Subject: Working model of a double capstan

We supply teaching models to maritime museums and schools. Several of them have asked for a working table model of a sailing ship's double capstan: one capstan on the upper deck and a second directly below it, between decks. Visitors should walk the bars round with a finger, haul a load, hear the pawls drop and then let the load back. We expect to sell about 25 a year.

The two capstans normally turn as one. A demonstrator must be able to part them by hand, without tools, and work either alone. We want at least a dozen bars, and the same bars must fit both. Each barrel needs room for three turns of 6 mm cord, with the same height again for the turns to creep. The lower capstan must also haul our stock chain, DIN 5685 A, 3.5 mm wire and 18 mm pitch.

The load is 15 N on cord or chain. Hauling it should take no more than 8 N at the end of a bar. With hands off, the load may turn the pair back by 30 degrees at most, or the lower capstan alone by 60.

Complete with its bars, the model must fit a transit case measuring 360 x 360 x 430 mm high inside. It should weigh no more than 6 kg, as teachers carry it. People will pick it up by the upper deck, whatever we tell them.

It lives in heated classrooms and damp stores, at 40 to 65 % relative humidity, and must neither split nor jam. Allow for 100,000 turns in ten years. Fingers go everywhere, so no edge may cut. Our repairer must be able to open it with ordinary hand tools and without breaking anything.

We have a general model shop for wood, metal and plastics, with finishing and small assembly. Local firms do casting, moulding, printing, sheet work, machining and plating for us, and we buy catalogue hardware.

**Design reasoning**

**What 15 N means at the spindle**

The cord can creep down to the toe of the barrel, where its centre runs at about 58 mm radius: 15 N x 0.058 m = 0.87 N m. The chain gives nearly the same. I design the drive and pawls for 1 N m.

The case allows bars to 180 mm radius. I stop them at 155 mm, where the worst push is 0.87 / 0.155 = 5.6 N before friction.

**Two decks inside 430 mm**

The stack is 20 mm feet, 16 mm base, 175 mm columns, 32 mm beams, 10 mm deck, 4 mm gap, 92 mm barrel, 28 mm head and 7.5 mm cap: 384.5 mm. The base is 322 x 240 mm. Cord on the upper barrel and a push on a bar can tip it with 15 x 0.28 + 5.6 x 0.36 = 6.2 N m; its weight, on feet 94 mm out, resists with 58 x 0.094 = 5.45 N m. So two 100 mm G-clamps, at least 45 mm deep in the throat and packed with the load, hold a long side of the base to the table, with their screws below. Their padded jaws press next to the columns, 40 mm in from the edge and so 14 mm inside the line of the feet; on the overhang they would not stop it tipping toward them. Together they need 0.75 / 0.014 = 54 N, which finger-tight screws give.

Four columns stand 150 mm from the spindle, inside the 155 mm sweep of the bars. That is harmless above deck, but bars in the lower head would hit them. Moving the columns out to 164 mm needs a base 32 mm longer or 50 mm wider, at least 0.07 kg more mahogany, plus longer deck timbers. Instead the lower sockets are deeper. The same 112 mm bars then reach 139 mm and pass the column shafts by 2.3 mm. A finger or a loose bar can be caught there; this stays open until a guard or wider-set columns are settled with the buyer. The push there rises to 0.87 / 0.139 = 6.3 N.

**One spindle, two barrels that can part**

Two spindles, one on each deck, would need a second set of bearings in a thin deck. I use one steel spindle. It stands on a 10 mm pivot in a brass step, and a brass sleeve in the deck shares the side pull. A shim above the spindle's collar sets 0.3 mm end play.

The lower barrel is fixed to the spindle through the chain wheel's hub and a cross pin. The upper barrel runs on two flanged bronze bushes. A plate on the spindle's squared top drives it through two pegs at 21 mm radius. If one peg takes everything, it carries 1 / 0.021 = 48 N. The pegs enter a steel ring on the head, as holes in wood would wear. Lift the loose cap, draw the pegs, and the barrels are free.

**Barrels that grip a cord**

A plain turned barrel is simpler, but a smooth one lets the cord slip. Each barrel has eight cherry whelps round a walnut core, held in a slotted ring at each end. Their hollow faces draw the cord to a 38 mm waist radius. Clear heights are 47.5 mm below and 51.5 mm above, against 36 mm asked.

**Sockets in wood that moves**

A tapered blind socket is awkward to cut into the rim of a solid disc. I split each head at the socket, so that a router cuts part of each socket from each joint face. There are 16 sockets above and 18 below; alternate lower ones sit 3 mm higher. The maple bars taper at the root and wedge in place.

A steel crown and hoop guard the rim. Between 40 and 65 % humidity, cherry changes by about 4.3 points of moisture x 0.25 % = 1.1 % across the grain, or 0.63 mm on the disc's 58.8 mm radius. The steel stands 0.7 mm clear.

**Pawls for each barrel**

One set would leave a barrel without pawls once they are parted, so each has its own.

Four drop pawls hang at the foot of the upper barrel, two for each direction, and fall into a brass ring on the deck. Twelve stops would just give 30 degrees; sixteen give 22.5. To heave, the opposing pair is thrown over on to rest pins. Weight closes the pawls, so they need no return springs. If one pawl takes 1 N m at 66.7 mm radius, it sees about 16 N, and its pivot bends at about 60 MPa in the 2.35 mm thread relief.

The chain wheel fills the space at the lower barrel's foot, so its pawls hang from the deck beams on to a ring of eight lugs on the head. That gives 45 degrees. A lug pushes on one arm's tip with at most 1 / 0.047 = 21 N. Spring-wire keepers hold the opposing pair up.

**Hauling the chain**

Chain slips on a smooth drum. Ten pairs of 18 mm links need a pitch radius of 18 / (2 sin 9°) = 57.5 mm. The wheel is two identical brass halves with a 5 mm groove for the flat links and ten hollows for the upright ones. Dishing each half from 12 to 2 mm inside 42 mm radius removes about 50 cm³, or 0.43 kg. Four acetal rollers guide the chain, and a forked iron in the groove peels it out.

**A deck that lifts off**

Screws into the columns would hold the deck but make opening slow. Four steel hooks on the beams catch eyes in the columns, and wave washers keep them shut. The columns' upper spigots stand dry in slots 1.3 mm longer than the spigots, so that base and deck can move differently.

If two hooks carry a 60 N model, each takes 30 N. That is about 70 MPa in the hook's shank. Eyes of 2 mm wire would see 150 MPa in the neck, and a jerk that doubled the pull could bend them and drop the base. The eyes are therefore of 3 mm wire, which sees 150 x (2/3)³ x 5/4 = 56 MPa, as the pull sits 5 mm off the eye's seat instead of 4. The seats are sunk 1 mm into the columns, which keeps the eyes in line with the hooks.

**Making 25 a year**

- Boards, beams, cross timbers and the stripper's block are routed from planed stock and drilled in jigs. Inside corners have a 2 mm radius.
- Columns, feet, cores and cap are turned, with spigots to locate them. Bars are turned and their wedges milled.
- Chock rings and head discs are turned or routed, then slotted from one open face. Whelps are routed with the grain lengthwise.
- The spindle, hub and pins are turned from free-cutting steel; step and sleeve from brass; rollers from acetal.
- Crowns, stop ring, pawl ring and wheel halves are turned and milled, with pockets open to the cutter. Casting tools would not pay for 50 wheel halves.
- Pawls, coupling plate and ring, hooks and stripper iron are mild steel, laser cut or milled. Hoops and the pawl band are rolled and welded strip.
- Small steel parts are tumbled to break their edges, then blackened.

Screws, nuts, washers, nails, eyes, dowels, plain pins, the spring pin, the shim, the bushes and the clamps (not in the model yet) are bought.

**Order of assembly**

1. Glue the base, feet and columns; fit the step, rollers and eyes.
2. Glue up the barrels. Weld the hoops to the crowns, then build the heads on to the barrels.
3. Pass the spindle through the lower barrel, pin the hub, screw on the wheel halves, stand it in the step and drop the shim on the collar.
4. Slide in the stripper from the front and screw it down.
5. Build the deck with its sleeve, pawl ring and hanging pawls; lower it with those pawls held up by their keepers, and fit the hooks.
6. Add the upper capstan, coupling plate, end screw, pegs, cap and bars.

**Check against the brief**

- Case: met, 322 x 310 x 384.5 mm with bars, in 360 x 360 x 430 mm.
- Mass: to be weighed. I estimate 5.9 kg; the wheel and steel heads are the price of working chain and guarded sockets. Steel rollers would add 4 x 9.4 cm³ x 6.4 g/cm³ = 0.24 kg and bring it to 6.1 kg, so they are of acetal; their wear joins the chain test. Heavy timber could use up the 0.1 kg that is left; the steel heads must then be lightened. The clamps would take it past 6 kg, if the buyer counts them.
- Bars: met, 16 against 12, fitting both heads.
- Cord room: met, 47.5 mm against 36 at the lower barrel.
- Parting by hand: met, two pegs under a loose cap.
- Run-back: met for the lower alone, 45 degrees against 60. Together it is 22.5, plus 3.6 in the plate's square and 2 at the pegs: about 28 against 30 as drawn. Tolerances and wear aren't in that sum, and must be added before release.
- Letting the load back: to be tested by one person, who must hold a bar while throwing off the working pawls too.
- Holding 15 N: to be tested at 1 N m.
- Push of 8 N: to be tested; 6.3 N at worst before friction.
- Chain running: to be tested with the stock chain.
- Lifting by the deck: to be tested, with a jerk. One that doubles the pull puts about 140 MPa in the hooks' shanks, against 235 MPa at yield, and 112 MPa in the eyes.
- Humidity: to be tested through a dry and damp cycle. Damp may open the end play to about 0.5 mm, which another shim corrects. Two fits need more room first: the wood inside the pawl band moves 0.6 mm with 0.05 mm to spare, and the 128 mm timber under the deck 1.4 mm in housings 0.1 mm wider.
- 100,000 turns: to be tested.
- Edges: to be tested by hand on the first model.
- Opening: met for the deck and both capstans, with a hex key for the end screw, then the hooks, then a screwdriver for the stripper. Not met for the rollers, whose pins are glued into the base and must be made to unscrew. The end screw needs fresh thread-locking compound each time.

design.py (build123d, millimetres) builds the pieces and their assembly, and ends with product, the parts list, where each made piece names the folder of its shop programs. Its other words: bodies: what moves as one, the first standing still; joins: how the copies of a body hold; joints: a tree, each at 0 in the pose drawn; after: joints that move first; holds_by: the pair that keeps a setting, or hand, or load; loose: taken away before the rest moves; stops: copies that meet at the end of a range; followers: pushed along until they touch; order: each copy with the way it comes from, and how far; show: about six seconds of the product at work; comes_out: pulls right out; limbs: a latch, tab or flap that bends as part of its piece; yearly: how many are made in a year; spec: the ratings, loads, sizes and flows of such a product. Part 1 of 2:

FILE: design.py
"""Demonstration model of a ship's double capstan, standing in a section of two decks."""
from math import asin, atan2, cos, degrees, hypot, radians, sin, sqrt, tan

from build123d import *


GLUE = 0.1  # play of a glued joint in wood
RUN = 0.05  # play of a metal bearing
EASE = 0.3  # play of a dry fit in wood or laser-cut steel
CORNER = 2  # inside corners left by the router
PILOT = {1.2: 0.9, 1.6: 1.2, 2: 1.5, 2.5: 1.8, 3: 2.1, 3.5: 2.4}  # pilot drills in hardwood
CLEAR = {1.2: 1.4, 2: 2.2, 2.5: 2.7, 3: 3.2}  # clearance drills
SINK = {2: 4.5, 2.5: 5, 3: 6}  # countersinks
SHORT_PILOT, DECK_PILOT, LABEL_PILOT, NAIL_PILOT, CHOCK_PILOT, BUSH_SEAT = 11, 7.5, 8, 19, 16, 12  # depths of blind holes

# Base and columns
FOOT_D, FOOT_H, FOOT_MID, FOOT_X, FOOT_Y = 22, 20, 10.5, 126, 94
BASE_L, BASE_W, BASE_T, BASE_SEAM, OVOLO, QUIRK = 322, 240, 16, 12, 5, 1
BASE_Z = FOOT_H + BASE_T
DOWEL_D, DOWEL_L, DOWEL_YS = 6, 30, (-100, -40, 40, 100)
COLUMN_X, COLUMN_Y, COLUMN_H, COLUMN_W, PLINTH_H, CAPITAL_H = 130, 75, 175, 26, 28, 25
PEG_D, FOOT_PEG_D, PEG_L = 10, 8, 10  # spigots of columns and feet
PEG_SLOT, DECK_SCREW_HOLE = 11, 4  # in the beams, so that base and deck can move across their grain

# Upper deck
BEAM_L, BEAM_W, BEAM_H, SCRIBE = 300, 30, 32, 0.4
BEAM_Z = BASE_Z + COLUMN_H
DECK_L, DECK_W, DECK_T, DECK_SEAM, DECK_EDGE = 298, 260, 10, 32, 2
UNDER_Z = BEAM_Z + BEAM_H
DECK_Z = UNDER_Z + DECK_T
HOUSED = 7  # depth to which the timbers are let into each other
BEAM_HOUSED = HOUSED + CORNER - sqrt(CORNER**2 - (CORNER - GLUE / 2)**2)  # a carling is home against the round corners
SPAN = 2 * (COLUMN_Y - BEAM_W / 2 + HOUSED)
CARLING_X, CARLING_W, CARLING_H = 82, 20, 18
PARTNER_W, PARTNER_T = 128, 12
PARTNER_Z = UNDER_Z - PARTNER_T
LEDGE_YS, LEDGE_W, LEDGE_H = (-40, 0, 40), 12, 10
LEDGE_L = DECK_L / 2 - CARLING_X - CARLING_W / 2 + HOUSED
DECK_SCREW_XS, DECK_SCREW_Y, DECK_SCREW_SINK, DECK_SINK_D = (-64, 0, 64), 79, 4, 8
HOOK_Z, HOOK_L, HOOK_T, HOOK_SWING = 229, 25, 1.5, 110
HOOK_WASHER, HOOK_SPRING = (2.7, 6, 0.5), (2.2, 5, 0.5)  # a plain washer, and a wave washer pressed down from 1, which keeps the hook shut
EYE_BORE, EYE_WIRE, EYE_SHANK, EYE_NECK, EYE_TIP = 4, 3, 12, 2.4, 4.8
EYE_SEAT_D, EYE_SINK = 7, 1  # a seat sunk in the column keeps the eye in line with its hook
LABEL_L, LABEL_W, LABEL_T, LABEL_Y, LABEL_BEVEL, LABEL_PITCH = 92, 44, 2, -100, 1.4, (78, 32)

# Spindle and bearings
POSE = 43.5
PIVOT_D, PIVOT_L, JOURNAL_D, TOP_D, SQUARE = 10, 8, 17, 14, 10
SHAFT_D, COLLAR_D, COLLAR_Z = 16, 22, 181
LEAD_IN = 0.5  # on the pivot and the shaft
END_PLAY, SHIM = 0.3, (17, 24, 1)  # the shim's thickness is chosen at assembly to give this play
TOP_PLAY = 0.8  # end play of the upper capstan
STEP_D, STEP_BODY, STEP_FLANGE, STEP_H, STEP_SCREW_R = 40, 16, 2, 11, 15
STEP_SEAT = STEP_H - STEP_FLANGE + 0.5
SLEEVE_D, SLEEVE_BODY, SLEEVE_FLANGE, SLEEVE_SCREW_R = 42, 22, 2, 17
BUSH_D, BUSH_L, BUSH_FLANGE_D, BUSH_FLANGE = 20, 14, 26, 3

# Chain wheel, rollers and stripper, for short-link chain DIN 5685 A 3.5 x 18 on a pitch radius of 57.6
WHEEL_R, WHEEL_Z, WHEEL_T, GROOVE_R, GROOVE_W = 59.5, 56, 12, 44.5, 5
POCKETS, POCKET_R, POCKET_AT, POCKET_DEPTH = 10, 26, 66, 10.5
HUB_D, HUB_L, HUB_FLANGE_D, HUB_FLANGE = 25, 17.5, 74, 2
WEB, DISH_R, DISH_RIM, DISH_SLOPE = 2, 42, 56, 30
DISH_Z = (DISH_RIM - DISH_R) * tan(radians(DISH_SLOPE)) - WHEEL_T
CROSS_PIN_D, CROSS_PIN_L, CROSS_PIN_Z, WHEEL_SCREW_R = 3, 24, 42, 32
ROLLER_D, ROLLER_WAIST, ROLLER_H, ROLLER_FOOT, ROLLER_RIM, ROLLER_BORE, ROLLER_PEG_D = 28, 19, 25, 4.5, 2.5, 6, 5
ROLLER_Z = BASE_Z + 1  # on a washer
ROLLERS = [(-86, -23), (86, -23), (-52, 60), (52, 60)]
BLOCK_W, BLOCK_H, BLOCK_R_IN, BLOCK_R_OUT = 76, 21.5, 65, 88
IRON_X, IRON_W, IRON_T, IRON_SCREW_Y, IRON_PILOT = 22, 9, 3, -73, 14
HORN_R, HORN_TIP, HORN_ANGLE, HORN_X, BRIDGE_R = GROOVE_R + 1, 2, -15, BLOCK_W / 2 + 1, 52  # the stripper inside the groove

# Barrels
WHELPS, WHELP_W, CORE_R, WAIST_R, WAIST_Z, TOE_H, TOE_R = 8, 18, 27, 38, 27, 3.5, 55
CHOCK_R, CHOCK_H = 49.5, 18
FLOOR, SPIGOT_D, SCREW_R = 4, 30, 36  # floor of the whelps' housings, the core's spigots, circle of screws
LOWER = {"z": WHEEL_Z + WHEEL_T, "foot_r": 61, "foot": FLOOR, "cone": 8, "free": 47.5, "bore": SHAFT_D + 0.5}
UPPER = {"z": DECK_Z + 4, "foot_r": 62, "foot": 19, "cone": 5.5, "free": 51.5, "bore": TOP_D + 1}
for barrel in (LOWER, UPPER):
    barrel["whelp"] = TOE_H + barrel["free"] + CHOCK_H - FLOOR
    barrel["top"] = barrel["z"] + barrel["foot"] + barrel["whelp"] + FLOOR

# Heads and bars
HEAD_R, DISC_R, POST_R, FLUTE_R, POST_EDGE = 62.5, 59.5, 61.8, 61.1, 2.5
HOOP_H, WINDOW_H, LIP_R, LIP_H = 7, 14, 61, 2
FLANGE_T, RECESS_D, RECESS_H, BOLT_R, DISC_BORE = 2, 112, 3, 53, 31
WOOD_R, BOLT_HOLE = DISC_R - 0.7, 3  # the discs swell and shrink 1.1% inside the crown and round the bolts
DISC_H = HOOP_H + WINDOW_H / 2 - FLANGE_T
COVER_H = WINDOW_H / 2 + HOOP_H + LIP_H
HEAD_H = DISC_H + COVER_H
SOCKET_W, SOCKET_H, SOCKET_LOW = 10, 11, WINDOW_H / 2
BAR_R, BAR_L, BAR_TIP_D, BAR_HOLLOW = 155, 112, 5.6, 900
BAR_W, BAR_H = SOCKET_W - EASE, SOCKET_H - EASE
WEDGE_W, WEDGE_L, WEDGE_BITE, WEDGE_ROOM = 7, 17, 0.04, 3  # the root tapers and wedges in its socket, short of the floor
LOWER_REACH = 139  # the same bars go deeper into the lower head, so that they pass the columns
LOWER.update(sockets=18, root=LOWER_REACH - BAR_L, below=(SOCKET_LOW, SOCKET_H - SOCKET_LOW), angle=135, well=SHAFT_D + 1)
UPPER.update(sockets=16, root=BAR_R - BAR_L, below=(SOCKET_H / 2,), angle=0, well=60)
for barrel in (LOWER, UPPER):
    barrel["above"] = [SOCKET_H - depth for depth in barrel["below"]]
CAP_RINGS, CAP_STEP, CAP_EDGE = (59.5, 56.5, 53), 2, 1.5
CAP_NECK_R, CAP_NECK_H = 57, 1.5  # an undercut for the fingers
PLATE_L, PLATE_W, PLATE_T = 56, 20, 4  # coupling plate
DROP_R, DROP_D, DROP_L, DROP_HEAD, DROP_NECK = 21, 5, 12, (8, 5), (4, 2)  # coupling pegs
DRIVER_D, DRIVER_BORE, DRIVER_T, DRIVER_SCREW_R = 56, BUSH_FLANGE_D + 1, 3, 22  # coupling ring
DROP_CLEAR = 6  # the pegs' room in the wood under it
PLATE_Z = UPPER["top"] + DISC_H + BUSH_FLANGE + TOP_PLAY

# Drop pawls and pawl ring
RING_R, RING_H, RING_WALL = 76, 9, 2.5
STOPS, STOP_W, STOP_H, POCKET_FLOOR = 16, 3, 3, 4.5
TRACK_R, RING_BORE_R, RING_FLANGE, RING_SCREW_R = 65, 52, 2, 57.5
BAND_R, BAND_T, BAND_H = 63, 3, 6.4
BAND_NAIL, BAND_NAIL_Z, BAND_NAIL_ANGLE = (1.6, 15), 273.5, 6.5
PAWL_Z, PAWL_L, PAWL_H, PAWL_T, PAWL_EYE, PAWL_NOSE, PAWL_GAP = 268.5, 24, 7, 5, 10, 1, 0.3
PAWL_BORE, PAWL_THREAD, PAWL_PITCH, PAWL_RELIEF, PAWL_PEG_D, PAWL_PEG_L = 4.5, 3, 0.5, 1.1, 2.4, 12
PAWL_SLOT = (1.5, 1)  # for a screwdriver
PAWLS = [(67.5, 1), (157.5, -1), (247.5, 1), (337.5, -1)]  # angle on the barrel, and the way it points
REST_ANGLE, REST_D, REST_L, REST_R = 18, 2.5, 20, 71
REST_Z = PAWL_Z - PAWL_H / 2 - REST_D / 2
NOSE = (PAWL_L - PAWL_NOSE, PAWL_H / 2 - PAWL_NOSE)
PAWL_DROP = degrees(asin((PAWL_Z - DECK_Z - POCKET_FLOOR - PAWL_NOSE) / hypot(*NOSE)) - atan2(NOSE[1], NOSE[0]))

# Hanging pawls and stop ring
LUG_R, LUGS, LUG_W, LUG_H, LUG_RING_T = 46, 8, 9, 4.5, 5.5
LUG_THREAD, LUG_DRILL = 3.6, 4.2  # blind holes for the bolts
LUG_RING_R = RECESS_D / 2 - 2 * EASE
LUG_RING_Z = LOWER["top"] + HEAD_H - RECESS_H
ARM_X, ARM_Y, ARM_Z, ARM_T, ARM_REACH, ARM_PIN_D, ARM_HELD, ARM_SWING = 47, 60, 205, 5, 48, 3, 31.5, 49
ARM_BORE, EAR_BORE = ARM_PIN_D + 0.03, ARM_PIN_D - 0.02  # reamed
ARM_DROP = ARM_Z - LUG_RING_Z - LUG_RING_T
STRAP_W, STRAP_T, EAR_R, STRAP_SCREWS = 10, 2, 4, (10, 22)  # brackets under the beams
KEEPER_X, KEEPER_Y, KEEPER_D, KEEPER_BEND, KEEPER_SINK = 42, 12, 1.2, 2.4, 1  # spring hooks that hold the pawls up
KEEPER_L, KEEPER_NOSE, KEEPER_ARM, KEEPER_TAIL, KEEPER_SCREW = 34, 4.5, 12, 6, (3.5, 12)

CORNERS = [(-1, -1), (1, -1), (-1, 1), (1, 1)]
UP, DOWN = (Align.CENTER, Align.CENTER, Align.MIN), (Align.CENTER, Align.CENTER, Align.MAX)


def outline(*points, plane=Plane.XZ):
    """A closed sketch. A third number is the radius of the arc that arrives at that point; + bends clockwise."""
    with BuildSketch(plane) as sketch:
        with BuildLine():
            for a, b in zip(points, points[1:] + points[:1]):
                RadiusArc(a[:2], b[:2], b[2]) if len(b) == 3 else Line(a[:2], b)
        make_face()
    return sketch.sketch


def polar(r, angle):
    return r * cos(radians(angle)), r * sin(radians(angle))


def circle(r, count, start=0):
    return [polar(r, start + 360 * k / count) for k in range(count)]


def hollow(depth, length):
    """Radius of the arc that leaves a straight line at a tangent, and stands off it by depth after length."""
    return (depth**2 + length**2) / (2 * depth)


def holes(points, z, d, depth, sink=0, from_below=False):
    """Upright holes from the level z, countersunk to the diameter sink."""
    with Locations(*[Pos(x, y, z) * Rot(X=180 * from_below) for x, y in points]):
        CounterSinkHole(d / 2, sink / 2, depth, 90) if sink else Cylinder(d / 2, depth, align=DOWN, mode=Mode.SUBTRACT)


def side_holes(places, d, depth):
    """Level holes; each place is a point on the face and the face's normal."""
    with Locations(*[Plane(at, z_dir=normal) for at, normal in places]):
        Cylinder(d / 2, depth, align=DOWN, mode=Mode.SUBTRACT)


def radial(r, z, angles):
    return [((*polar(r, a), z), (*polar(1, a), 0)) for a in angles]


COLUMNS = [(i * COLUMN_X, j * COLUMN_Y) for i, j in CORNERS]
FEET = [(i * FOOT_X, j * FOOT_Y) for i, j in CORNERS]
KEEPER_SCREWS = [(i * (KEEPER_X - KEEPER_ARM), j * KEEPER_Y + i * KEEPER_BEND) for i, j in CORNERS]
KEEPER_BEDS = [(x + i * KEEPER_ARM / 2, y) for (x, y), (i, j) in zip(KEEPER_SCREWS, CORNERS)]
KEEPER_BED = (KEEPER_ARM + 4 * KEEPER_BEND, 2 * (KEEPER_BEND + GLUE) + KEEPER_D)
LABEL_HOLES = [(i * LABEL_PITCH[0] / 2, j * LABEL_PITCH[1] / 2) for i, j in CORNERS]
LABEL_NAILS = [(x, y + LABEL_Y) for x, y in LABEL_HOLES]
DECK_SCREWS = [(x, j * DECK_SCREW_Y) for j in (-1, 1) for x in DECK_SCREW_XS]
IRON_SCREWS = [(-IRON_X, IRON_SCREW_Y), (IRON_X, IRON_SCREW_Y)]
STEP_SCREWS, SLEEVE_SCREWS = circle(STEP_SCREW_R, 2, 90), circle(SLEEVE_SCREW_R, 3, 90)
RING_ANGLE = POSE + PAWLS[0][0] - 90
RING_SCREWS, BARREL_SCREWS, DROPS = circle(RING_SCREW_R, 4, RING_ANGLE), circle(SCREW_R, 4), circle(DROP_R, 2)
WHEEL_SCREWS, DRIVER_SCREWS = circle(WHEEL_SCREW_R, 4), circle(DRIVER_SCREW_R, 4, 45)
FLOOR_SCREWS = [(*p, DISC_H - depth) for p, depth in zip(BARREL_SCREWS[::2], LOWER["below"])]  # sunk in two sockets of the lower head
PAWL_ANGLES, REST_ANGLES = [a for a, way in PAWLS], [a - way * REST_ANGLE for a, way in PAWLS]
BAND_NAILS = [a + 45 + way * BAND_NAIL_ANGLE for a in PAWL_ANGLES[1::2] for way in (-1, 1)]


def bolts(barrel):
    return circle(BOLT_R, barrel["sockets"], 180 / barrel["sockets"])


# ---- Frame

def base_board(side):
    with BuildPart() as board:
        Box(BASE_L, BASE_W, BASE_T - QUIRK, align=UP)
        fillet(board.edges().group_by(Axis.Z)[-1], OVOLO)
        Box(BASE_L - 2 * OVOLO, BASE_W - 2 * OVOLO, BASE_T, align=UP)
        holes(COLUMNS, BASE_T, PEG_D, PEG_L + 1)
        holes(ROLLERS, BASE_T, ROLLER_PEG_D, PEG_L + 1)
        holes([(0, 0)], BASE_T, STEP_BODY, STEP_SEAT)
        holes(STEP_SCREWS, BASE_T, PILOT[2.5], SHORT_PILOT)
        holes(IRON_SCREWS, BASE_T, PILOT[3], IRON_PILOT)
        holes(FEET, 0, FOOT_PEG_D, PEG_L + 1, from_below=True)
        split(bisect_by=Plane.YZ.offset(BASE_SEAM), keep=Keep.TOP if side > 0 else Keep.BOTTOM)
        side_holes([((BASE_SEAM, y, BASE_T / 2), (-side, 0, 0)) for y in DOWEL_YS], DOWEL_D, DOWEL_L / 2 + 1)
    return board.part


def make_left_base_board():
    return base_board(-1)


def make_right_base_board():
    return base_board(1)


def make_foot():
    r, peg, mid = FOOT_D / 2, (FOOT_PEG_D - GLUE) / 2, FOOT_MID
    with BuildPart() as foot:
        revolve(outline((0, 0), (sqrt(r**2 - mid**2), 0), (sqrt(r**2 - (FOOT_H - mid)**2), FOOT_H, -r), (peg, FOOT_H),
                        (peg, FOOT_H + PEG_L), (0, FOOT_H + PEG_L)), Axis.Z)
    return foot.part


EYE_SEAT = [((0, -COLUMN_W / 2, HOOK_Z - HOOK_L - BASE_Z), (0, -1, 0))]


def make_column():
    low, high = PLINTH_H, COLUMN_H - CAPITAL_H
    with BuildPart() as column:
        revolve(outline((0, low), (11.5, low), (11.5, low + 4, -2.2), (11.5, low + 6, -1.5), (10.6, low + 10, 10),  # torus and cove
                        (8.1, high - 16, -3000), (8.1, high - 13.5, -1.3),  # shaft with entasis, astragal
                        (7.7, high - 10, 8), (9, high - 5, 10), (9.6, high - 3, -1.5), (11, high, -4), (0, high)), Axis.Z)  # neck, echinus
        Box(COLUMN_W, COLUMN_W, PLINTH_H, align=UP)
        Cylinder((PEG_D - GLUE) / 2, PEG_L, align=DOWN)
        with Locations((0, 0, COLUMN_H)):
            Box(COLUMN_W, COLUMN_W, CAPITAL_H, align=DOWN)
            Cylinder((PEG_D - EASE) / 2, PEG_L, align=UP)
        side_holes(EYE_SEAT, PILOT[EYE_WIRE], EYE_SINK + EYE_SHANK + 1)
        side_holes(EYE_SEAT, EYE_WIRE, EYE_SINK + EYE_NECK)
        side_holes(EYE_SEAT, EYE_SEAT_D, EYE_SINK)
    return column.part


def housing(x, y, z, length, width, depth):
    """A routed pocket, open at the level z."""
    with BuildSketch(Plane.XY.offset(z)) as pocket:
        with Locations((x, y)):
            RectangleRounded(length, width, CORNER)
    extrude(pocket.sketch, amount=-depth, mode=Mode.SUBTRACT)


BEAM_HOUSINGS = [(-CARLING_X, CARLING_W, CARLING_H), (0, PARTNER_W, PARTNER_T), (CARLING_X, CARLING_W, CARLING_H)]
BEAM_SCREWS = [(x, COLUMN_Y - DECK_SCREW_Y) for x in DECK_SCREW_XS]
STRAP_PILOTS = [(i * ARM_X, COLUMN_Y - ARM_Y - d) for i in (-1, 1) for d in STRAP_SCREWS]


def make_beam():
    """Its inner face looks toward +y."""
    with BuildPart() as beam:
        Box(BEAM_L, BEAM_W, BEAM_H, align=UP)
        for x, width, depth in BEAM_HOUSINGS:
            housing(x, BEAM_W / 2, BEAM_H, width + GLUE, 2 * BEAM_HOUSED, depth)
        with Locations((-ARM_X, 0), (ARM_X, 0)):
            Box(STRAP_W + 2 * GLUE, BEAM_W, STRAP_T, align=UP, mode=Mode.SUBTRACT)
        holes(STRAP_PILOTS, STRAP_T, PILOT[2.5], SHORT_PILOT, from_below=True)
        with BuildSketch(), Locations((-COLUMN_X, 0), (COLUMN_X, 0)):
            SlotOverall(PEG_SLOT, PEG_D)
        extrude(amount=PEG_L + 1, mode=Mode.SUBTRACT)
        with Locations(Location((0, -BEAM_W / 2), 45)):  # the scribed centre line
            Box(SCRIBE * sqrt(2), SCRIBE * sqrt(2), BEAM_H, align=UP, mode=Mode.SUBTRACT)
        holes(BEAM_SCREWS, 0, DECK_SINK_D, DECK_SCREW_SINK - 1, from_below=True)
        holes(BEAM_SCREWS, DECK_SCREW_SINK - 1, DECK_SCREW_HOLE, BEAM_H, sink=DECK_SINK_D, from_below=True)
        side_holes([((x, -BEAM_W / 2, HOOK_Z - BEAM_Z), (0, -1, 0)) for x in (-COLUMN_X, COLUMN_X)], PILOT[2], NAIL_PILOT)
    return beam.part


def make_carling():
    with BuildPart() as carling:
        Box(CARLING_W, SPAN, CARLING_H, align=DOWN)
        for y in LEDGE_YS:
            housing(CARLING_W / 2, y, 0, 2 * (HOUSED + CORNER), LEDGE_W + GLUE, LEDGE_H)
    return carling.part


def make_ledge():
    with BuildPart() as ledge:
        Box(LEDGE_L, LEDGE_W, LEDGE_H, align=DOWN)
    return ledge.part


def make_partner():
    with BuildPart() as partner:
        Box(PARTNER_W, SPAN, PARTNER_T, align=UP)
        holes([(0, 0)], PARTNER_T, SLEEVE_BODY, PARTNER_T)
        holes(RING_SCREWS, PARTNER_T, PILOT[3], PARTNER_T)
        holes(SLEEVE_SCREWS, PARTNER_T, PILOT[2.5], PARTNER_T)
        holes(KEEPER_SCREWS, PARTNER_T, PILOT[3.5], PARTNER_T)
        for x, y in KEEPER_BEDS:
            housing(x, y, KEEPER_SINK, *KEEPER_BED, KEEPER_SINK)
    return partner.part


def deck_board(side):
    with BuildPart() as board:
        Box(DECK_L, DECK_W, DECK_T, align=UP)
        fillet(board.edges().group_by(Axis.Z)[-1], DECK_EDGE)
        holes([(0, 0)], DECK_T, SLEEVE_BODY, DECK_T)
        holes(RING_SCREWS, DECK_T, CLEAR[3], DECK_T)
        holes(LABEL_NAILS, DECK_T, PILOT[1.2], LABEL_PILOT)
        holes(DECK_SCREWS, 0, PILOT[3], DECK_PILOT, from_below=True)
        split(bisect_by=Plane.YZ.offset(DECK_SEAM), keep=Keep.TOP if side > 0 else Keep.BOTTOM)
    return board.part


def make_left_deck_board():
    return deck_board(-1)


def make_right_deck_board():
    return deck_board(1)

def make_hook():
    """Hangs from its origin, with the toe toward +x."""
    toe = 1.5 - HOOK_L
    with BuildPart() as hook:
        with BuildSketch():
            Circle(3)
            add(outline((-1, 0), (-4.6, toe), (-2.4, toe - 2.2, -2.2), (2, toe - 2.2), (5, toe - 1), (5, toe), (-2.1, toe), (1, 0), plane=Plane.XY))
            Circle(1 + EASE / 2, mode=Mode.SUBTRACT)
        extrude(amount=HOOK_T)
    return hook.part


def make_label():
    with BuildPart() as label:
        Box(LABEL_L, LABEL_W, LABEL_T, align=UP)
        chamfer(label.edges().group_by(Axis.Z)[-1], LABEL_BEVEL)
        holes(LABEL_HOLES, LABEL_T, CLEAR[1.2], LABEL_T)
    return label.part


# ---- Spindle and bearings

SPINDLE_Z = BASE_Z + STEP_FLANGE - PIVOT_L
SHIM_Z = PARTNER_Z - SLEEVE_FLANGE - END_PLAY - SHIM[2]
SPINDLE_STEPS = [(PIVOT_D - RUN, WHEEL_Z - HUB_L), (SHAFT_D - RUN, COLLAR_Z), (COLLAR_D, SHIM_Z),
                 (JOURNAL_D - 2 * RUN, UPPER["z"] - BUSH_FLANGE), (TOP_D - RUN, PLATE_Z + PLATE_T - 0.2)]  # diameter, and the level where it ends
SPINDLE_L, END_THREAD = SPINDLE_STEPS[-1][1] - SPINDLE_Z, 14

def make_spindle():
    with BuildPart() as spindle:
        for (_, low), (d, high) in zip([(0, SPINDLE_Z)] + SPINDLE_STEPS, SPINDLE_STEPS):
            with Locations((0, 0, low - SPINDLE_Z)):
                Cylinder(d / 2, high - low, align=UP)
        rims = spindle.edges().filter_by(GeomType.CIRCLE).group_by(Axis.Z)
        chamfer([level.sort_by(SortBy.RADIUS)[-1] for level in rims[:2]], LEAD_IN)
        with BuildSketch(Plane.XY.offset(PLATE_Z - SPINDLE_Z)):
            Circle(TOP_D)
            Rectangle(SQUARE - EASE, SQUARE - EASE, mode=Mode.SUBTRACT)
        extrude(amount=PLATE_T, mode=Mode.SUBTRACT)
        holes([(0, 0)], SPINDLE_L, 6, END_THREAD)
        holes([(0, 0)], SPINDLE_L, 5, END_THREAD + 3)
        side_holes(radial(SHAFT_D / 2, CROSS_PIN_Z - SPINDLE_Z, [0]), CROSS_PIN_D, SHAFT_D)
    return spindle.part


def make_step():
    with BuildPart() as step:
        Cylinder(STEP_D / 2, STEP_FLANGE, align=DOWN)
        Cylinder((STEP_BODY - GLUE) / 2, STEP_H, align=DOWN)
        holes([(0, 0)], 0, PIVOT_D, PIVOT_L)
        holes(STEP_SCREWS, 0, CLEAR[2.5], STEP_FLANGE, sink=SINK[2.5])
    return step.part


SLEEVE_L = SLEEVE_FLANGE + PARTNER_T + DECK_T


def make_deck_sleeve():
    with BuildPart() as sleeve:
        Cylinder(SLEEVE_D / 2, SLEEVE_FLANGE, align=UP)
        Cylinder((SLEEVE_BODY - GLUE) / 2, SLEEVE_L, align=UP)
        holes([(0, 0)], SLEEVE_L, JOURNAL_D, SLEEVE_L)
        holes(SLEEVE_SCREWS, 0, CLEAR[2.5], SLEEVE_FLANGE, sink=SINK[2.5], from_below=True)
    return sleeve.part


def make_coupling_plate():
    with BuildPart() as plate:
        with BuildSketch():
            SlotOverall(PLATE_L, PLATE_W)
            Rectangle(SQUARE, SQUARE, mode=Mode.SUBTRACT)
        extrude(amount=PLATE_T)
        holes(DROPS, PLATE_T, DROP_D, PLATE_T)
    return plate.part


def make_coupling_ring():
    """Screwed to the upper head, it takes the pegs iron in iron."""
    with BuildPart() as ring:
        Cylinder(DRIVER_D / 2, DRIVER_T, align=UP)
        holes([(0, 0)], DRIVER_T, DRIVER_BORE, DRIVER_T)
        holes(DROPS, DRIVER_T, DROP_D, DRIVER_T)
        holes(DRIVER_SCREWS, DRIVER_T, CLEAR[2.5], DRIVER_T, sink=SINK[2.5])
    return ring.part


def make_coupling_peg():
    with BuildPart() as peg:
        Cylinder((DROP_D - EASE) / 2, DROP_L, align=DOWN)
        Cylinder(DROP_HEAD[0] / 2, DROP_HEAD[1], align=UP)
        chamfer(peg.edges().group_by(Axis.Z)[0] + peg.edges().group_by(Axis.Z)[-1], 0.6)
        with BuildSketch(Plane.XY.offset(DROP_HEAD[1] / 2)):  # a neck to pull it by
            Circle(DROP_HEAD[0])
            Circle(DROP_NECK[0] / 2, mode=Mode.SUBTRACT)
        extrude(amount=DROP_NECK[1] / 2, both=True, mode=Mode.SUBTRACT)
    return peg.part


# ---- Barrels

def core(barrel):
    length = barrel["top"] + DISC_H - barrel["z"]
    with BuildPart() as part:
        Cylinder((SPIGOT_D - GLUE) / 2, length, align=UP)
        with Locations((0, 0, barrel["foot"])):
            Cylinder(CORE_R - GLUE / 2, barrel["whelp"], align=UP)
        holes([(0, 0)], length, barrel["bore"], length)
        if barrel is UPPER:
            holes([(0, 0)], length, BUSH_D + GLUE, BUSH_SEAT)
            holes([(0, 0)], 0, BUSH_D + GLUE, BUSH_SEAT, from_below=True)
    return part.part


def make_lower_core():
    return core(LOWER)


def make_upper_core():
    return core(UPPER)


def whelp(barrel):
    """Stands on z = 0 at its distance from the barrel's axis; its face is turned about that axis."""
    r, neck, top = barrel["foot_r"], TOE_H + barrel["free"], barrel["whelp"]
    toe = TOE_H + barrel["cone"] * (r - TOE_R) / (r - CORE_R)
    with BuildPart() as part:
        revolve(outline((0, 0), (r, 0), (r, TOE_H), (TOE_R, toe), (WAIST_R, WAIST_Z, hollow(TOE_R - WAIST_R, WAIST_Z - toe)),
                        (CHOCK_R, neck, hollow(CHOCK_R - WAIST_R, neck - WAIST_Z)), (CHOCK_R, top), (0, top)).rotate(Axis.Z, 180), Axis.Z)
        with Locations((CORE_R, 0)):
            Box(r, WHELP_W, top, align=(Align.MIN, Align.CENTER, Align.MIN), mode=Mode.INTERSECT)
    return part.part


def make_lower_whelp():
    return whelp(LOWER)


def make_upper_whelp():
    return whelp(UPPER)


def whelp_housings(z):
    """Cuts the seats of core and whelps above the level z, and leaves the wedge-shaped chocks between them."""
    with BuildSketch(Plane.XY.offset(z)) as seats:
        Circle(CORE_R)
        for k in range(WHELPS // 2):
            Rectangle(4 * CHOCK_R, WHELP_W + GLUE, rotation=(k + 0.5) * 360 / WHELPS)
    extrude(seats.sketch, amount=CHOCK_H, mode=Mode.SUBTRACT)


LOWER["seat"] = (DISH_R - 2 * EASE, WEB + HUB_FLANGE - WHEEL_T, EASE)  # radius, bottom and top of the seat for the chain wheel
UPPER["seat"] = (BAND_R - BAND_T - GLUE / 2, 0, PAWL_Z + BAND_H / 2 - UPPER["z"])  # and for the foot band, to which it is turned to fit


def foot_chock(barrel):
    r, rim = barrel["foot_r"], barrel["foot"] + TOE_H
    seat_r, low, high = barrel["seat"]
    with BuildPart() as part:
        revolve(outline((SPIGOT_D / 2, low), (seat_r, low), (seat_r, high), (r, high), (r, rim), (CORE_R, rim + barrel["cone"]),
                        (SPIGOT_D / 2, rim + barrel["cone"])), Axis.Z)
        whelp_housings(barrel["foot"])
        if barrel is UPPER:
            side_holes(radial(r, PAWL_Z - barrel["z"], PAWL_ANGLES), PAWL_PEG_D, PAWL_PEG_L)
            side_holes(radial(r, REST_Z - barrel["z"], REST_ANGLES), REST_D + GLUE, r - REST_R + REST_L)
            side_holes(radial(r, BAND_NAIL_Z - barrel["z"], BAND_NAILS), PILOT[1.6], BAND_NAIL[1] - 1)
        else:
            holes(WHEEL_SCREWS, low, PILOT[3], CHOCK_PILOT, from_below=True)
    return part.part


def make_lower_foot_chock():
    return foot_chock(LOWER)


def make_upper_foot_chock():
    return foot_chock(UPPER)


def make_top_chock():
    """Drawn upside down, with its housings upward."""
    with BuildPart() as chock:
        Cylinder(CHOCK_R, CHOCK_H, align=UP)
        holes([(0, 0)], CHOCK_H, SPIGOT_D, CHOCK_H)
        whelp_housings(FLOOR)
        holes(BARREL_SCREWS, 0, PILOT[3], CHOCK_PILOT, from_below=True)
    return chock.part


# ---- Heads

def socket_plan(barrel):
    """A socket from above: parallel at its mouth, then tapered like the bar's root."""
    slope, seat = (BAR_W - WEDGE_W) / 2 / WEDGE_L, (WEDGE_W - WEDGE_BITE) / 2
    side = [(barrel["root"] - WEDGE_ROOM, seat - slope * WEDGE_ROOM), (barrel["root"] + (SOCKET_W / 2 - seat) / slope, SOCKET_W / 2),
            (HEAD_R + 2 * CORNER, SOCKET_W / 2)]
    return outline(*[(x, -y) for x, y in side], *side[::-1], plane=Plane.XY)


def sockets(barrel, depths, z, way):
    """Half of each bar socket, cut from the joint face at the level z."""
    with BuildSketch(mode=Mode.PRIVATE) as slot:
        add(socket_plan(barrel))
        fillet(slot.vertices().group_by(Axis.X)[0], CORNER)
    for k in range(barrel["sockets"]):
        place = Pos(0, 0, z) * Rot(Z=k * 360 / barrel["sockets"])
        extrude(place * slot.sketch, amount=depths[k % len(depths)], dir=(0, 0, way), mode=Mode.SUBTRACT)


def head_disc(barrel):
    with BuildPart() as disc:
        Cylinder(WOOD_R, DISC_H, align=UP)
        sockets(barrel, barrel["below"], DISC_H, -1)
        holes([(0, 0)], DISC_H, DISC_BORE, DISC_H)
        holes(bolts(barrel), DISC_H, BOLT_HOLE, DISC_H)
        if barrel is UPPER:
            holes(BARREL_SCREWS, DISC_H, CLEAR[3], DISC_H)
            holes(DROPS, DISC_H, DROP_CLEAR, DISC_H)
            holes(DRIVER_SCREWS, DISC_H, PILOT[2.5], DISC_H)
        else:
            for x, y, z in FLOOR_SCREWS:
                holes([(x, y)], z, CLEAR[3], z, sink=SINK[3])
    return disc.part


def head_cover(barrel):
    floor = COVER_H - RECESS_H
    with BuildPart() as cover:
        Cylinder(WOOD_R, COVER_H, align=UP)
        with Locations((0, 0, COVER_H)):
            Cylinder(LIP_R, LIP_H, align=DOWN)
        sockets(barrel, barrel["above"], 0, 1)
        holes([(0, 0)], COVER_H, RECESS_D, RECESS_H)
        holes([(0, 0)], floor, barrel["well"], floor)
        holes(bolts(barrel), floor, BOLT_HOLE, floor, sink=SINK[2] if barrel is UPPER else 0)
        if barrel is UPPER:
            holes(BARREL_SCREWS, floor, CLEAR[3], floor, sink=SINK[3])
    return cover.part


def make_lower_head_disc():
    return head_disc(LOWER)


def make_upper_head_disc():
    return head_disc(UPPER)


def make_lower_head_cover():
    return head_cover(LOWER)


def make_upper_head_cover():
    return head_cover(UPPER)


CROWN_H, CROWN_BORE_R = HOOP_H + WINDOW_H, CHOCK_R + 0.5


def flute_w(barrel):
    return radians(360 / barrel["sockets"]) * POST_R - SOCKET_W - 2 * POST_EDGE


def crown(barrel):
    """The head's bottom ring and hoop, with a fluted post between each two sockets."""
    count = barrel["sockets"]
    with BuildPart() as part:
        revolve(outline((CROWN_BORE_R, 0), (HEAD_R, 0), (HEAD_R, HOOP_H), (POST_R, HOOP_H), (POST_R, CROWN_H), (DISC_R, CROWN_H),
                        (DISC_R, FLANGE_T), (CROWN_BORE_R, FLANGE_T)), Axis.Z)
        with BuildSketch(Plane.XY.offset(HOOP_H)):
            with PolarLocations(DISC_R, count):
                Rectangle(8, SOCKET_W + 2 * GLUE)
            with PolarLocations(FLUTE_R + 3, count, 180 / count):
                RectangleRounded(6, flute_w(barrel), CORNER)  # round corners in the flutes
        extrude(amount=WINDOW_H, mode=Mode.SUBTRACT)
        holes(bolts(barrel), FLANGE_T, CLEAR[2], FLANGE_T)
    return part.part


def make_lower_crown():
    return crown(LOWER)


def make_upper_crown():
    return crown(UPPER)


def make_hoop():
    with BuildPart() as hoop:
        Cylinder(HEAD_R, HOOP_H - EASE, align=UP)
        holes([(0, 0)], HOOP_H, 2 * DISC_R, HOOP_H)
    return hoop.part


BAR_SQUARE = HEAD_R + 2 - UPPER["root"]
BAR_PROFILE = [(hypot(BAR_W, BAR_H) / 2 + 0.1, BAR_SQUARE), (BAR_TIP_D / 2, BAR_L - BAR_TIP_D / 2, BAR_HOLLOW), (0, BAR_L, -BAR_TIP_D / 2)]


def make_bar():
    """A wedge at the root, then square, then turned down to a round tip; it lies along z."""
    side = [(WEDGE_W / 2, 0), (BAR_W / 2, WEDGE_L), (BAR_W / 2, BAR_L)]
    with BuildPart() as bar:
        revolve(outline((0, 0), (BAR_PROFILE[0][0], 0), *BAR_PROFILE), Axis.Z)
        extrude(outline(*side, *[(-y, z) for y, z in side[::-1]], plane=Plane.YZ), amount=BAR_H / 2, both=True, mode=Mode.INTERSECT)
    return bar.part


CAP_SPIGOT, CAP_SPIGOT_R = RECESS_H - 0.5, RECESS_D / 2 - 0.5


def make_cap():
    steps = [CAP_NECK_H + k * CAP_STEP for k in range(len(CAP_RINGS) + 1)]
    rings = [p for r, low, high in zip(CAP_RINGS, steps, steps[1:]) for p in ((r, low), (r, high - CAP_EDGE), (r - CAP_EDGE, high, -CAP_EDGE))]
    with BuildPart() as cap:
        revolve(outline((0, -CAP_SPIGOT), (CAP_SPIGOT_R, -CAP_SPIGOT), (CAP_SPIGOT_R, 0), (CAP_NECK_R, 0), (CAP_NECK_R, CAP_NECK_H),
                        *rings, (0, steps[-1])), Axis.Z)
    return cap.part


# ---- Pawls

def make_foot_band():
    with BuildPart() as band:
        Cylinder(BAND_R, BAND_H)
        Cylinder(BAND_R - BAND_T, BAND_H, mode=Mode.SUBTRACT)
        side_holes(radial(BAND_R, 0, PAWL_ANGLES), PAWL_THREAD, 2 * BAND_T)
    return band.part


def make_drop_pawl():
    with BuildPart() as pawl:
        with BuildSketch():
            with Locations((PAWL_L / 2, 0)):
                RectangleRounded(PAWL_L, PAWL_H, PAWL_NOSE)
            Circle(PAWL_EYE / 2)
            Circle(PAWL_BORE / 2, mode=Mode.SUBTRACT)
        extrude(amount=PAWL_T)
    return pawl.part


def shoulder_pin(peg_d, peg_l, d, length, head_d, dome):
    """A domed pin with its shoulder on z = 0."""
    peg, r, top = (peg_d - RUN) / 2, d / 2 - RUN, length + 0.5
    with BuildPart() as pin:
        revolve(outline((0, -peg_l), (peg, -peg_l), (peg, 0), (r, 0), (r, length), (head_d / 2, length), (head_d / 2, top),
                        (0, top + dome, -hollow(dome, head_d / 2))), Axis.Z)
    return pin.part


PAWL_PIVOT = (PAWL_PEG_D, PAWL_PEG_L, PAWL_BORE, PAWL_T + 2 * PAWL_GAP, 6, 1.5)


def make_pawl_pivot():
    """A shoulder screw in the foot band; its plain point dowels the band to the barrel."""
    with BuildPart() as pivot:
        add(shoulder_pin(*PAWL_PIVOT))
        with Locations((0, 0, -PAWL_RELIEF)):
            Cylinder(PAWL_THREAD / 2, BAND_T - PAWL_RELIEF, align=DOWN)
        with Locations(pivot.vertices().sort_by(Axis.Z)[-1]):
            Box(PAWL_EYE, *PAWL_SLOT, align=DOWN, mode=Mode.SUBTRACT)
    return pivot.part


def make_pawl_ring():
    wall, top = RING_R - RING_WALL, POCKET_FLOOR + STOP_H
    with BuildPart() as ring:
        revolve(outline((RING_BORE_R, 0), (RING_R, 0), (RING_R - 0.5, RING_H), (wall, RING_H), (wall, top), (TRACK_R, top),
                        (TRACK_R, RING_FLANGE), (RING_BORE_R, RING_FLANGE)), Axis.Z)
        with BuildSketch(Plane.XY.offset(POCKET_FLOOR)) as pockets:
            Circle(wall)
            Circle(RING_BORE_R, mode=Mode.SUBTRACT)
            with PolarLocations(TRACK_R, STOPS):
                Rectangle(30, STOP_W, mode=Mode.SUBTRACT)
            fillet([v for v in pockets.vertices() if hypot(v.X, v.Y) > TRACK_R], CORNER)
        extrude(amount=STOP_H, mode=Mode.SUBTRACT)
        holes(circle(RING_SCREW_R, 4), RING_FLANGE, CLEAR[3], RING_FLANGE, sink=SINK[3])
    return ring.part


def make_stop_ring():
    outer = LUG_RING_R
    with BuildPart() as ring:
        Cylinder(outer, LUG_RING_T, align=UP)
        with PolarLocations((outer + LUG_R) / 2, LUGS):
            Box(15, LUG_W, LUG_RING_T + LUG_H, align=UP)
        Cylinder(outer, LUG_RING_T + LUG_H, align=UP, mode=Mode.INTERSECT)
        Cylinder(LUG_R, LUG_RING_T + LUG_H, align=UP, mode=Mode.SUBTRACT)
        holes(bolts(LOWER), 0, 2, LUG_THREAD, from_below=True)
        holes(bolts(LOWER), 0, 1.6, LUG_DRILL, from_below=True)
    return ring.part


def make_hanging_pawl():
    """Reaches from its eye toward +x and -y."""
    x, y = ARM_REACH, -ARM_DROP
    with BuildPart() as pawl:
        with BuildSketch():
            Circle(4.5)
            add(outline((-2, -4), (9.5, -12), (12, -12.5), (x - 3, y), (x, y), (x, y + 10), (x - 5, y + 10), (38, -20), (35, -16.5),
                        (33, -17), (16, -6), (15, -3.5), (2, 4), plane=Plane.XY))
            Circle(ARM_BORE / 2, mode=Mode.SUBTRACT)
        extrude(amount=ARM_T / 2, both=True)
    return pawl.part


STRAP_L, STRAP_Z, JAW_W = COLUMN_Y + BEAM_W / 2 - ARM_Y, BEAM_Z - ARM_Z, ARM_T + 0.4


def make_pawl_bracket():
    """Its origin is on the pawl's pin, and the strap runs toward -y."""
    top = STRAP_Z + STRAP_T
    with BuildPart() as bracket:
        extrude(outline((-STRAP_L, top), (-STRAP_L, STRAP_Z), (-EAR_R, STRAP_Z), (-EAR_R, 0), (0, -EAR_R, -EAR_R), (EAR_R, 0, -EAR_R),
                        (EAR_R, top), plane=Plane.YZ), amount=STRAP_W / 2, both=True)
        Box(JAW_W, 4 * EAR_R, 2 * STRAP_Z, mode=Mode.SUBTRACT)
        side_holes([((STRAP_W / 2, 0, 0), (1, 0, 0))], EAR_BORE, STRAP_W)
        holes([(0, -d) for d in STRAP_SCREWS], STRAP_Z, CLEAR[2.5], STRAP_T, sink=SINK[2.5], from_below=True)
    return bracket.part

def make_keeper():
    """A hook of spring wire. Its loop lies under z = 0; a lifted pawl presses its nose aside, and then lies on it."""
    z, r, nose = -KEEPER_D / 2, KEEPER_BEND, KEEPER_NOSE
    with BuildPart() as hook:
        with BuildLine() as wire:
            Line((KEEPER_TAIL - KEEPER_ARM, 2 * r, z), (-KEEPER_ARM, 2 * r, z))
            ThreePointArc((-KEEPER_ARM, 2 * r, z), (-KEEPER_ARM - r, r, z), (-KEEPER_ARM, 0, z))
            add(Pos(0, 0, z) * Rot(X=90) * FilletPolyline((-KEEPER_ARM, 0), (0, 0), (0, nose - KEEPER_L), (nose, -KEEPER_L), (0, -nose - KEEPER_L),
                                                          radius=r, mode=Mode.PRIVATE))
        with BuildSketch(Plane((KEEPER_TAIL - KEEPER_ARM, 2 * r, z), z_dir=(-1, 0, 0))):
            Circle(KEEPER_D / 2)
        sweep(path=wire.wire())
    return hook.part


# ---- Chain gear

DISH = [(DISH_R, -WEB), (DISH_R, DISH_Z), (DISH_RIM, -WHEEL_T)]
WHEEL_BORE_R = (HUB_D + GLUE) / 2


def make_chain_wheel_hub():
    """Pinned to the spindle before the wheel's halves go over it; its flange lies between them and the barrel."""
    with BuildPart() as hub:
        with Locations((0, 0, WEB)):
            Cylinder(HUB_FLANGE_D / 2, HUB_FLANGE, align=UP)
            Cylinder(HUB_D / 2, WEB + HUB_L, align=DOWN)
        Hole(SHAFT_D / 2)
        holes(WHEEL_SCREWS, WEB, CLEAR[3], HUB_FLANGE, from_below=True)
        side_holes(radial(HUB_D / 2, CROSS_PIN_Z - WHEEL_Z, [0]), CROSS_PIN_D, HUB_D)
    return hub.part

def make_chain_wheel_ring():
    """Half of the wheel, below z = 0, with hollows for the upright links."""
    with BuildPart() as half:
        revolve(outline((WHEEL_BORE_R, -WEB), *DISH, (WHEEL_R, -WHEEL_T), (WHEEL_R, -GROOVE_W / 2), (GROOVE_R, -GROOVE_W / 2), (GROOVE_R, 0),
                        (WHEEL_BORE_R, 0)), Axis.Z)
        with Locations((0, 0, POCKET_R - POCKET_DEPTH)), PolarLocations(POCKET_AT, POCKETS, 180 / POCKETS):
            Sphere(POCKET_R, rotation=(0, 90, 0), mode=Mode.SUBTRACT)
        holes(WHEEL_SCREWS, -WEB, CLEAR[3], WEB, sink=SINK[3], from_below=True)
    return half.part


def make_roller():
    """A spool between two beads; its waist is drawn up level with the wheel's groove."""
    r, waist, level, bore = ROLLER_D / 2 - 1, ROLLER_WAIST / 2, WHEEL_Z - ROLLER_Z, ROLLER_BORE / 2
    foot, cove, rim = ROLLER_FOOT, 2 * ROLLER_FOOT, ROLLER_H - ROLLER_RIM
    with BuildPart() as roller:
        revolve(outline((bore, 0), (r, 0), (r, foot, -3), (waist + 1, cove, 8.5), (waist, level, hollow(1, level - cove)),
                        (r, rim, hollow(r - waist, rim - level)), (r, ROLLER_H, -1.5), (bore, ROLLER_H)), Axis.Z)
    return roller.part


def make_roller_pin():
    return shoulder_pin(ROLLER_PEG_D, PEG_L + 1, ROLLER_BORE, ROLLER_H + END_PLAY, 8, 1.5)


def front(r, x):
    """The point at x of a circle's front half."""
    return x, -sqrt(r**2 - x**2)


def make_stripper_block():
    x = BLOCK_W / 2
    with BuildPart() as block:
        extrude(outline(front(BLOCK_R_OUT, -x), (*front(BLOCK_R_OUT, x), -BLOCK_R_OUT), front(BLOCK_R_IN, x), (*front(BLOCK_R_IN, -x), BLOCK_R_IN),
                        plane=Plane.XY), amount=BLOCK_H)
        with Locations((-IRON_X, 0, BLOCK_H), (IRON_X, 0, BLOCK_H)):
            Box(IRON_W + 2 * GLUE, 2 * BLOCK_R_OUT, IRON_T, align=DOWN, mode=Mode.SUBTRACT)
        holes(IRON_SCREWS, BLOCK_H, CLEAR[3], BLOCK_H)
    return block.part


def make_stripper_iron():
    """Two strips in the block, and two horns whose long edges lift the chain out of the wheel and lead it past the block's ends."""
    left, right, heel = IRON_X - IRON_W / 2, IRON_X + IRON_W / 2, BLOCK_R_IN - EASE
    with BuildPart() as iron:
        with BuildSketch():
            add(outline((0, -BRIDGE_R), (*front(BRIDGE_R, left), -BRIDGE_R), front(BLOCK_R_OUT, left), (*front(BLOCK_R_OUT, right), -BLOCK_R_OUT),
                        front(heel, right), (*front(heel, HORN_X), -heel), polar(HORN_R + HORN_TIP, HORN_ANGLE), polar(HORN_R, HORN_ANGLE),
                        (0, -HORN_R, HORN_R), plane=Plane.XY))
            mirror(about=Plane.YZ)
        extrude(amount=IRON_T)
        holes(IRON_SCREWS, IRON_T, CLEAR[3], IRON_T, sink=SINK[3])
    return iron.part


# ---- Bought parts

def make_wood_screw(d, length):
    with BuildPart() as screw:
        revolve(outline((0, -length), (0.1, -length), (d / 2, 1.2 * d - length), (d / 2, -d / 2), (d, 0), (0, 0)), Axis.Z)
        Box(2 * d, d / 5, d / 4, align=DOWN, mode=Mode.SUBTRACT)
    return screw.part


def make_round_head_screw(d, length):
    with BuildPart() as screw:
        revolve(outline((0, -length), (0.1, -length), (d / 2, 1.2 * d - length), (d / 2, 0), (d, 0), (0, 0.7 * d, -hollow(0.7 * d, d))), Axis.Z)
        with Locations((0, 0, 0.3 * d)):
            Box(2 * d, d / 5, d, align=UP, mode=Mode.SUBTRACT)
    return screw.part


def make_countersunk_screw(d, length):
    head = 1.12 * d
    with BuildPart() as screw:
        revolve(outline((0, -length), (d / 2, -length), (d / 2, d / 2 - head), (head, 0), (0, 0)), Axis.Z)
    return screw.part


def make_button_screw():
    with BuildPart() as screw:
        revolve(outline((0, -12), (3, -12), (3, 0), (5.25, 0), (5.25, 0.5), (2.1, 3.3, -5), (0, 3.3)), Axis.Z)
        with BuildSketch(Plane.XY.offset(3.3)):
            RegularPolygon(2, 6, major_radius=False)
        extrude(amount=-2, mode=Mode.SUBTRACT)
    return screw.part


def make_cap_screw():
    with BuildPart() as screw:
        Cylinder(1.9, 2, align=UP)
        Cylinder(1, 30, align=DOWN)
        with BuildSketch(Plane.XY.offset(2)):
            RegularPolygon(0.75, 6, major_radius=False)
        extrude(amount=-1, mode=Mode.SUBTRACT)
    return screw.part


def make_nut():
    with BuildPart() as nut:
        with BuildSketch():
            RegularPolygon(2, 6, major_radius=False, rotation=30)
        extrude(amount=1.6)
        Hole(1)
    return nut.part


def make_washer(bore, d, t):
    with BuildPart() as washer:
        Cylinder(d / 2, t, align=UP)
        Hole(bore / 2)
    return washer.part


def make_pin(d, length, lead, align=UP):
    with BuildPart() as pin:
        Cylinder(d / 2, length, align=align)
        chamfer(pin.edges().filter_by(GeomType.CIRCLE), lead)
    return pin.part


def make_spring_pin(d, length):
    """Drawn as fitted; it is up to 0.5 larger when free."""
    with BuildPart() as pin:
        Cylinder(d / 2, length, align=DOWN)
        chamfer(pin.edges().filter_by(GeomType.CIRCLE), 0.6, 0.3)
        Hole(d / 2 - 0.6)
        Box(0.36, d, length, align=(Align.CENTER, Align.MAX, Align.MAX), mode=Mode.SUBTRACT)
    return pin.part


def make_nail(d, length):
    with BuildPart() as nail:
        revolve(outline((0, -length), (0.1, -length), (d / 2, 1.6 * d - length), (d / 2, 0), (d, 0), (0, 0.75 * d, -hollow(0.75 * d, d))), Axis.Z)
    return nail.part


def make_screw_eye():
    """Driven home, until its eye stands on z = 0; the eye is drawn shut."""
    r = EYE_WIRE / 2
    with BuildPart() as eye:
        with Locations(Location((0, 0, EYE_BORE / 2 + EYE_WIRE), (0, 90, 0))):
            Torus(EYE_BORE / 2 + r, r)
        revolve(outline((0, -EYE_SHANK), (0.15, -EYE_SHANK), (r, EYE_TIP - EYE_SHANK), (r, 0), (0.9 * r, r), (0, r)), Axis.Z)
    return eye.part


def make_bush():
    with BuildPart() as bush:
        Cylinder(BUSH_D / 2, BUSH_L - BUSH_FLANGE, align=DOWN)
        Cylinder(BUSH_FLANGE_D / 2, BUSH_FLANGE, align=UP)
        Hole(TOP_D / 2)
    return bush.part


# ---- Places

FLIP, OUTWARD = Rot(X=180), Rot(Y=90)
SIDES = [Rot(Z=0), Rot(Z=180)]  # front and rear


def turned(z, angle=0):
    return Pos(0, 0, z) * Rot(Z=POSE + angle)


def head(barrel, z=0):
    """On a barrel's head, z above the barrel's top."""
    return turned(barrel["top"] + z, barrel["angle"])


def spread(place, points):
    return [place * Pos(*p) for p in points]


def around(z, count, start=0):
    return [turned(z, start + 360 * k / count) for k in range(count)]


def facing(i, j):
    """Turns a piece that is drawn for the front beam to the beam on side j."""
    return SIDES[j > 0] * Pos(-i * j * ARM_X, -ARM_Y, ARM_Z)


FACE_Y = COLUMN_Y + BEAM_W / 2
HOOK_Y = FACE_Y + HOOK_WASHER[2] + HOOK_SPRING[2]
ARMS = [facing(i, j) for i, j in CORNERS]
SOCKETS = around(UPPER["top"] + DISC_H, UPPER["sockets"])
LOWER_BOLTS = [LOWER["angle"] + (k + 0.5) * 360 / LOWER["sockets"] for k in range(LOWER["sockets"])]
PAWL_PINS = [turned(PAWL_Z, a) * Pos(BAND_R, 0) * OUTWARD for a in PAWL_ANGLES]

if __name__ == "__main__":
    foot, column, beam, carling, ledge, hook = make_foot(), make_column(), make_beam(), make_carling(), make_ledge(), make_hook()
    lower_whelp, upper_whelp, top_chock, hoop, bar = make_lower_whelp(), make_upper_whelp(), make_top_chock(), make_hoop(), make_bar()
    drop_pawl, pivot, arm, bracket = make_drop_pawl(), make_pawl_pivot(), make_hanging_pawl(), make_pawl_bracket()
    roller, roller_pin, wheel_ring, peg, keeper = make_roller(), make_roller_pin(), make_chain_wheel_ring(), make_coupling_peg(), make_keeper()
    short_screw, ring_screw = make_wood_screw(2.5, 12), make_wood_screw(3, 20)
    deck_screw, head_screw, keeper_screw = make_wood_screw(3, 35), make_wood_screw(3, 40), make_round_head_screw(*KEEPER_SCREW)
    lower_bolt, upper_bolt, nut = make_cap_screw(), make_countersunk_screw(2, 30), make_nut()
    dowel, rest_pin, arm_pin = make_pin(DOWEL_D, DOWEL_L, 1, Align.CENTER), make_pin(REST_D, REST_L, 0.25), make_pin(ARM_PIN_D, STRAP_W, 0.3)
    label_nail, hook_nail, band_nail, eye = make_nail(1.2, 10), make_nail(2, 20), make_nail(*BAND_NAIL), make_screw_eye()
    bush, roller_washer, hook_washer, hook_spring = make_bush(), make_washer(5.3, 10, 1), make_washer(*HOOK_WASHER), make_washer(*HOOK_SPRING)
    assembly = Compound(children=[
        Pos(0, 0, FOOT_H) * make_left_base_board(),  # Left base board-1
        Pos(0, 0, FOOT_H) * make_right_base_board(),  # Right base board-1
        *[Pos(BASE_SEAM, y, FOOT_H + BASE_T / 2) * OUTWARD * dowel for y in DOWEL_YS],  # Dowel
        *[Pos(x, y) * foot for x, y in FEET],  # Foot
        *[Pos(x, y, BASE_Z) * SIDES[y > 0] * column for x, y in COLUMNS],  # Column
        *[Pos(x, y, HOOK_Z - HOOK_L) * SIDES[y > 0] * Pos(0, EYE_SINK - COLUMN_W / 2) * Rot(X=90) * eye for x, y in COLUMNS],  # Screw eye
        Pos(0, 0, BASE_Z + STEP_FLANGE) * make_step(),  # Step-1
        *[Pos(x, y, BASE_Z + STEP_FLANGE) * short_screw for x, y in STEP_SCREWS],  # Short screw
        *[Pos(x, y, BASE_Z) * roller_washer for x, y in ROLLERS],  # Roller washer
        *[Pos(x, y, ROLLER_Z) * roller for x, y in ROLLERS],  # Roller
        *[Pos(x, y, ROLLER_Z) * roller_pin for x, y in ROLLERS],  # Roller pin
        Pos(0, 0, BASE_Z) * make_stripper_block(),  # Stripper block-1
        Pos(0, 0, BASE_Z + BLOCK_H - IRON_T) * make_stripper_iron(),  # Stripper iron-1
        *[Pos(x, y, BASE_Z + BLOCK_H) * deck_screw for x, y in IRON_SCREWS],  # Block screw
        *[side * Pos(0, -COLUMN_Y, BEAM_Z) * beam for side in SIDES],  # Beam
        *[side * Pos(CARLING_X, 0, UNDER_Z) * carling for side in SIDES],  # Carling
        *[side * Pos((DECK_L - LEDGE_L) / 2, y, UNDER_Z) * ledge for side in SIDES for y in LEDGE_YS],  # Ledge
        Pos(0, 0, PARTNER_Z) * make_partner(),  # Partner-1
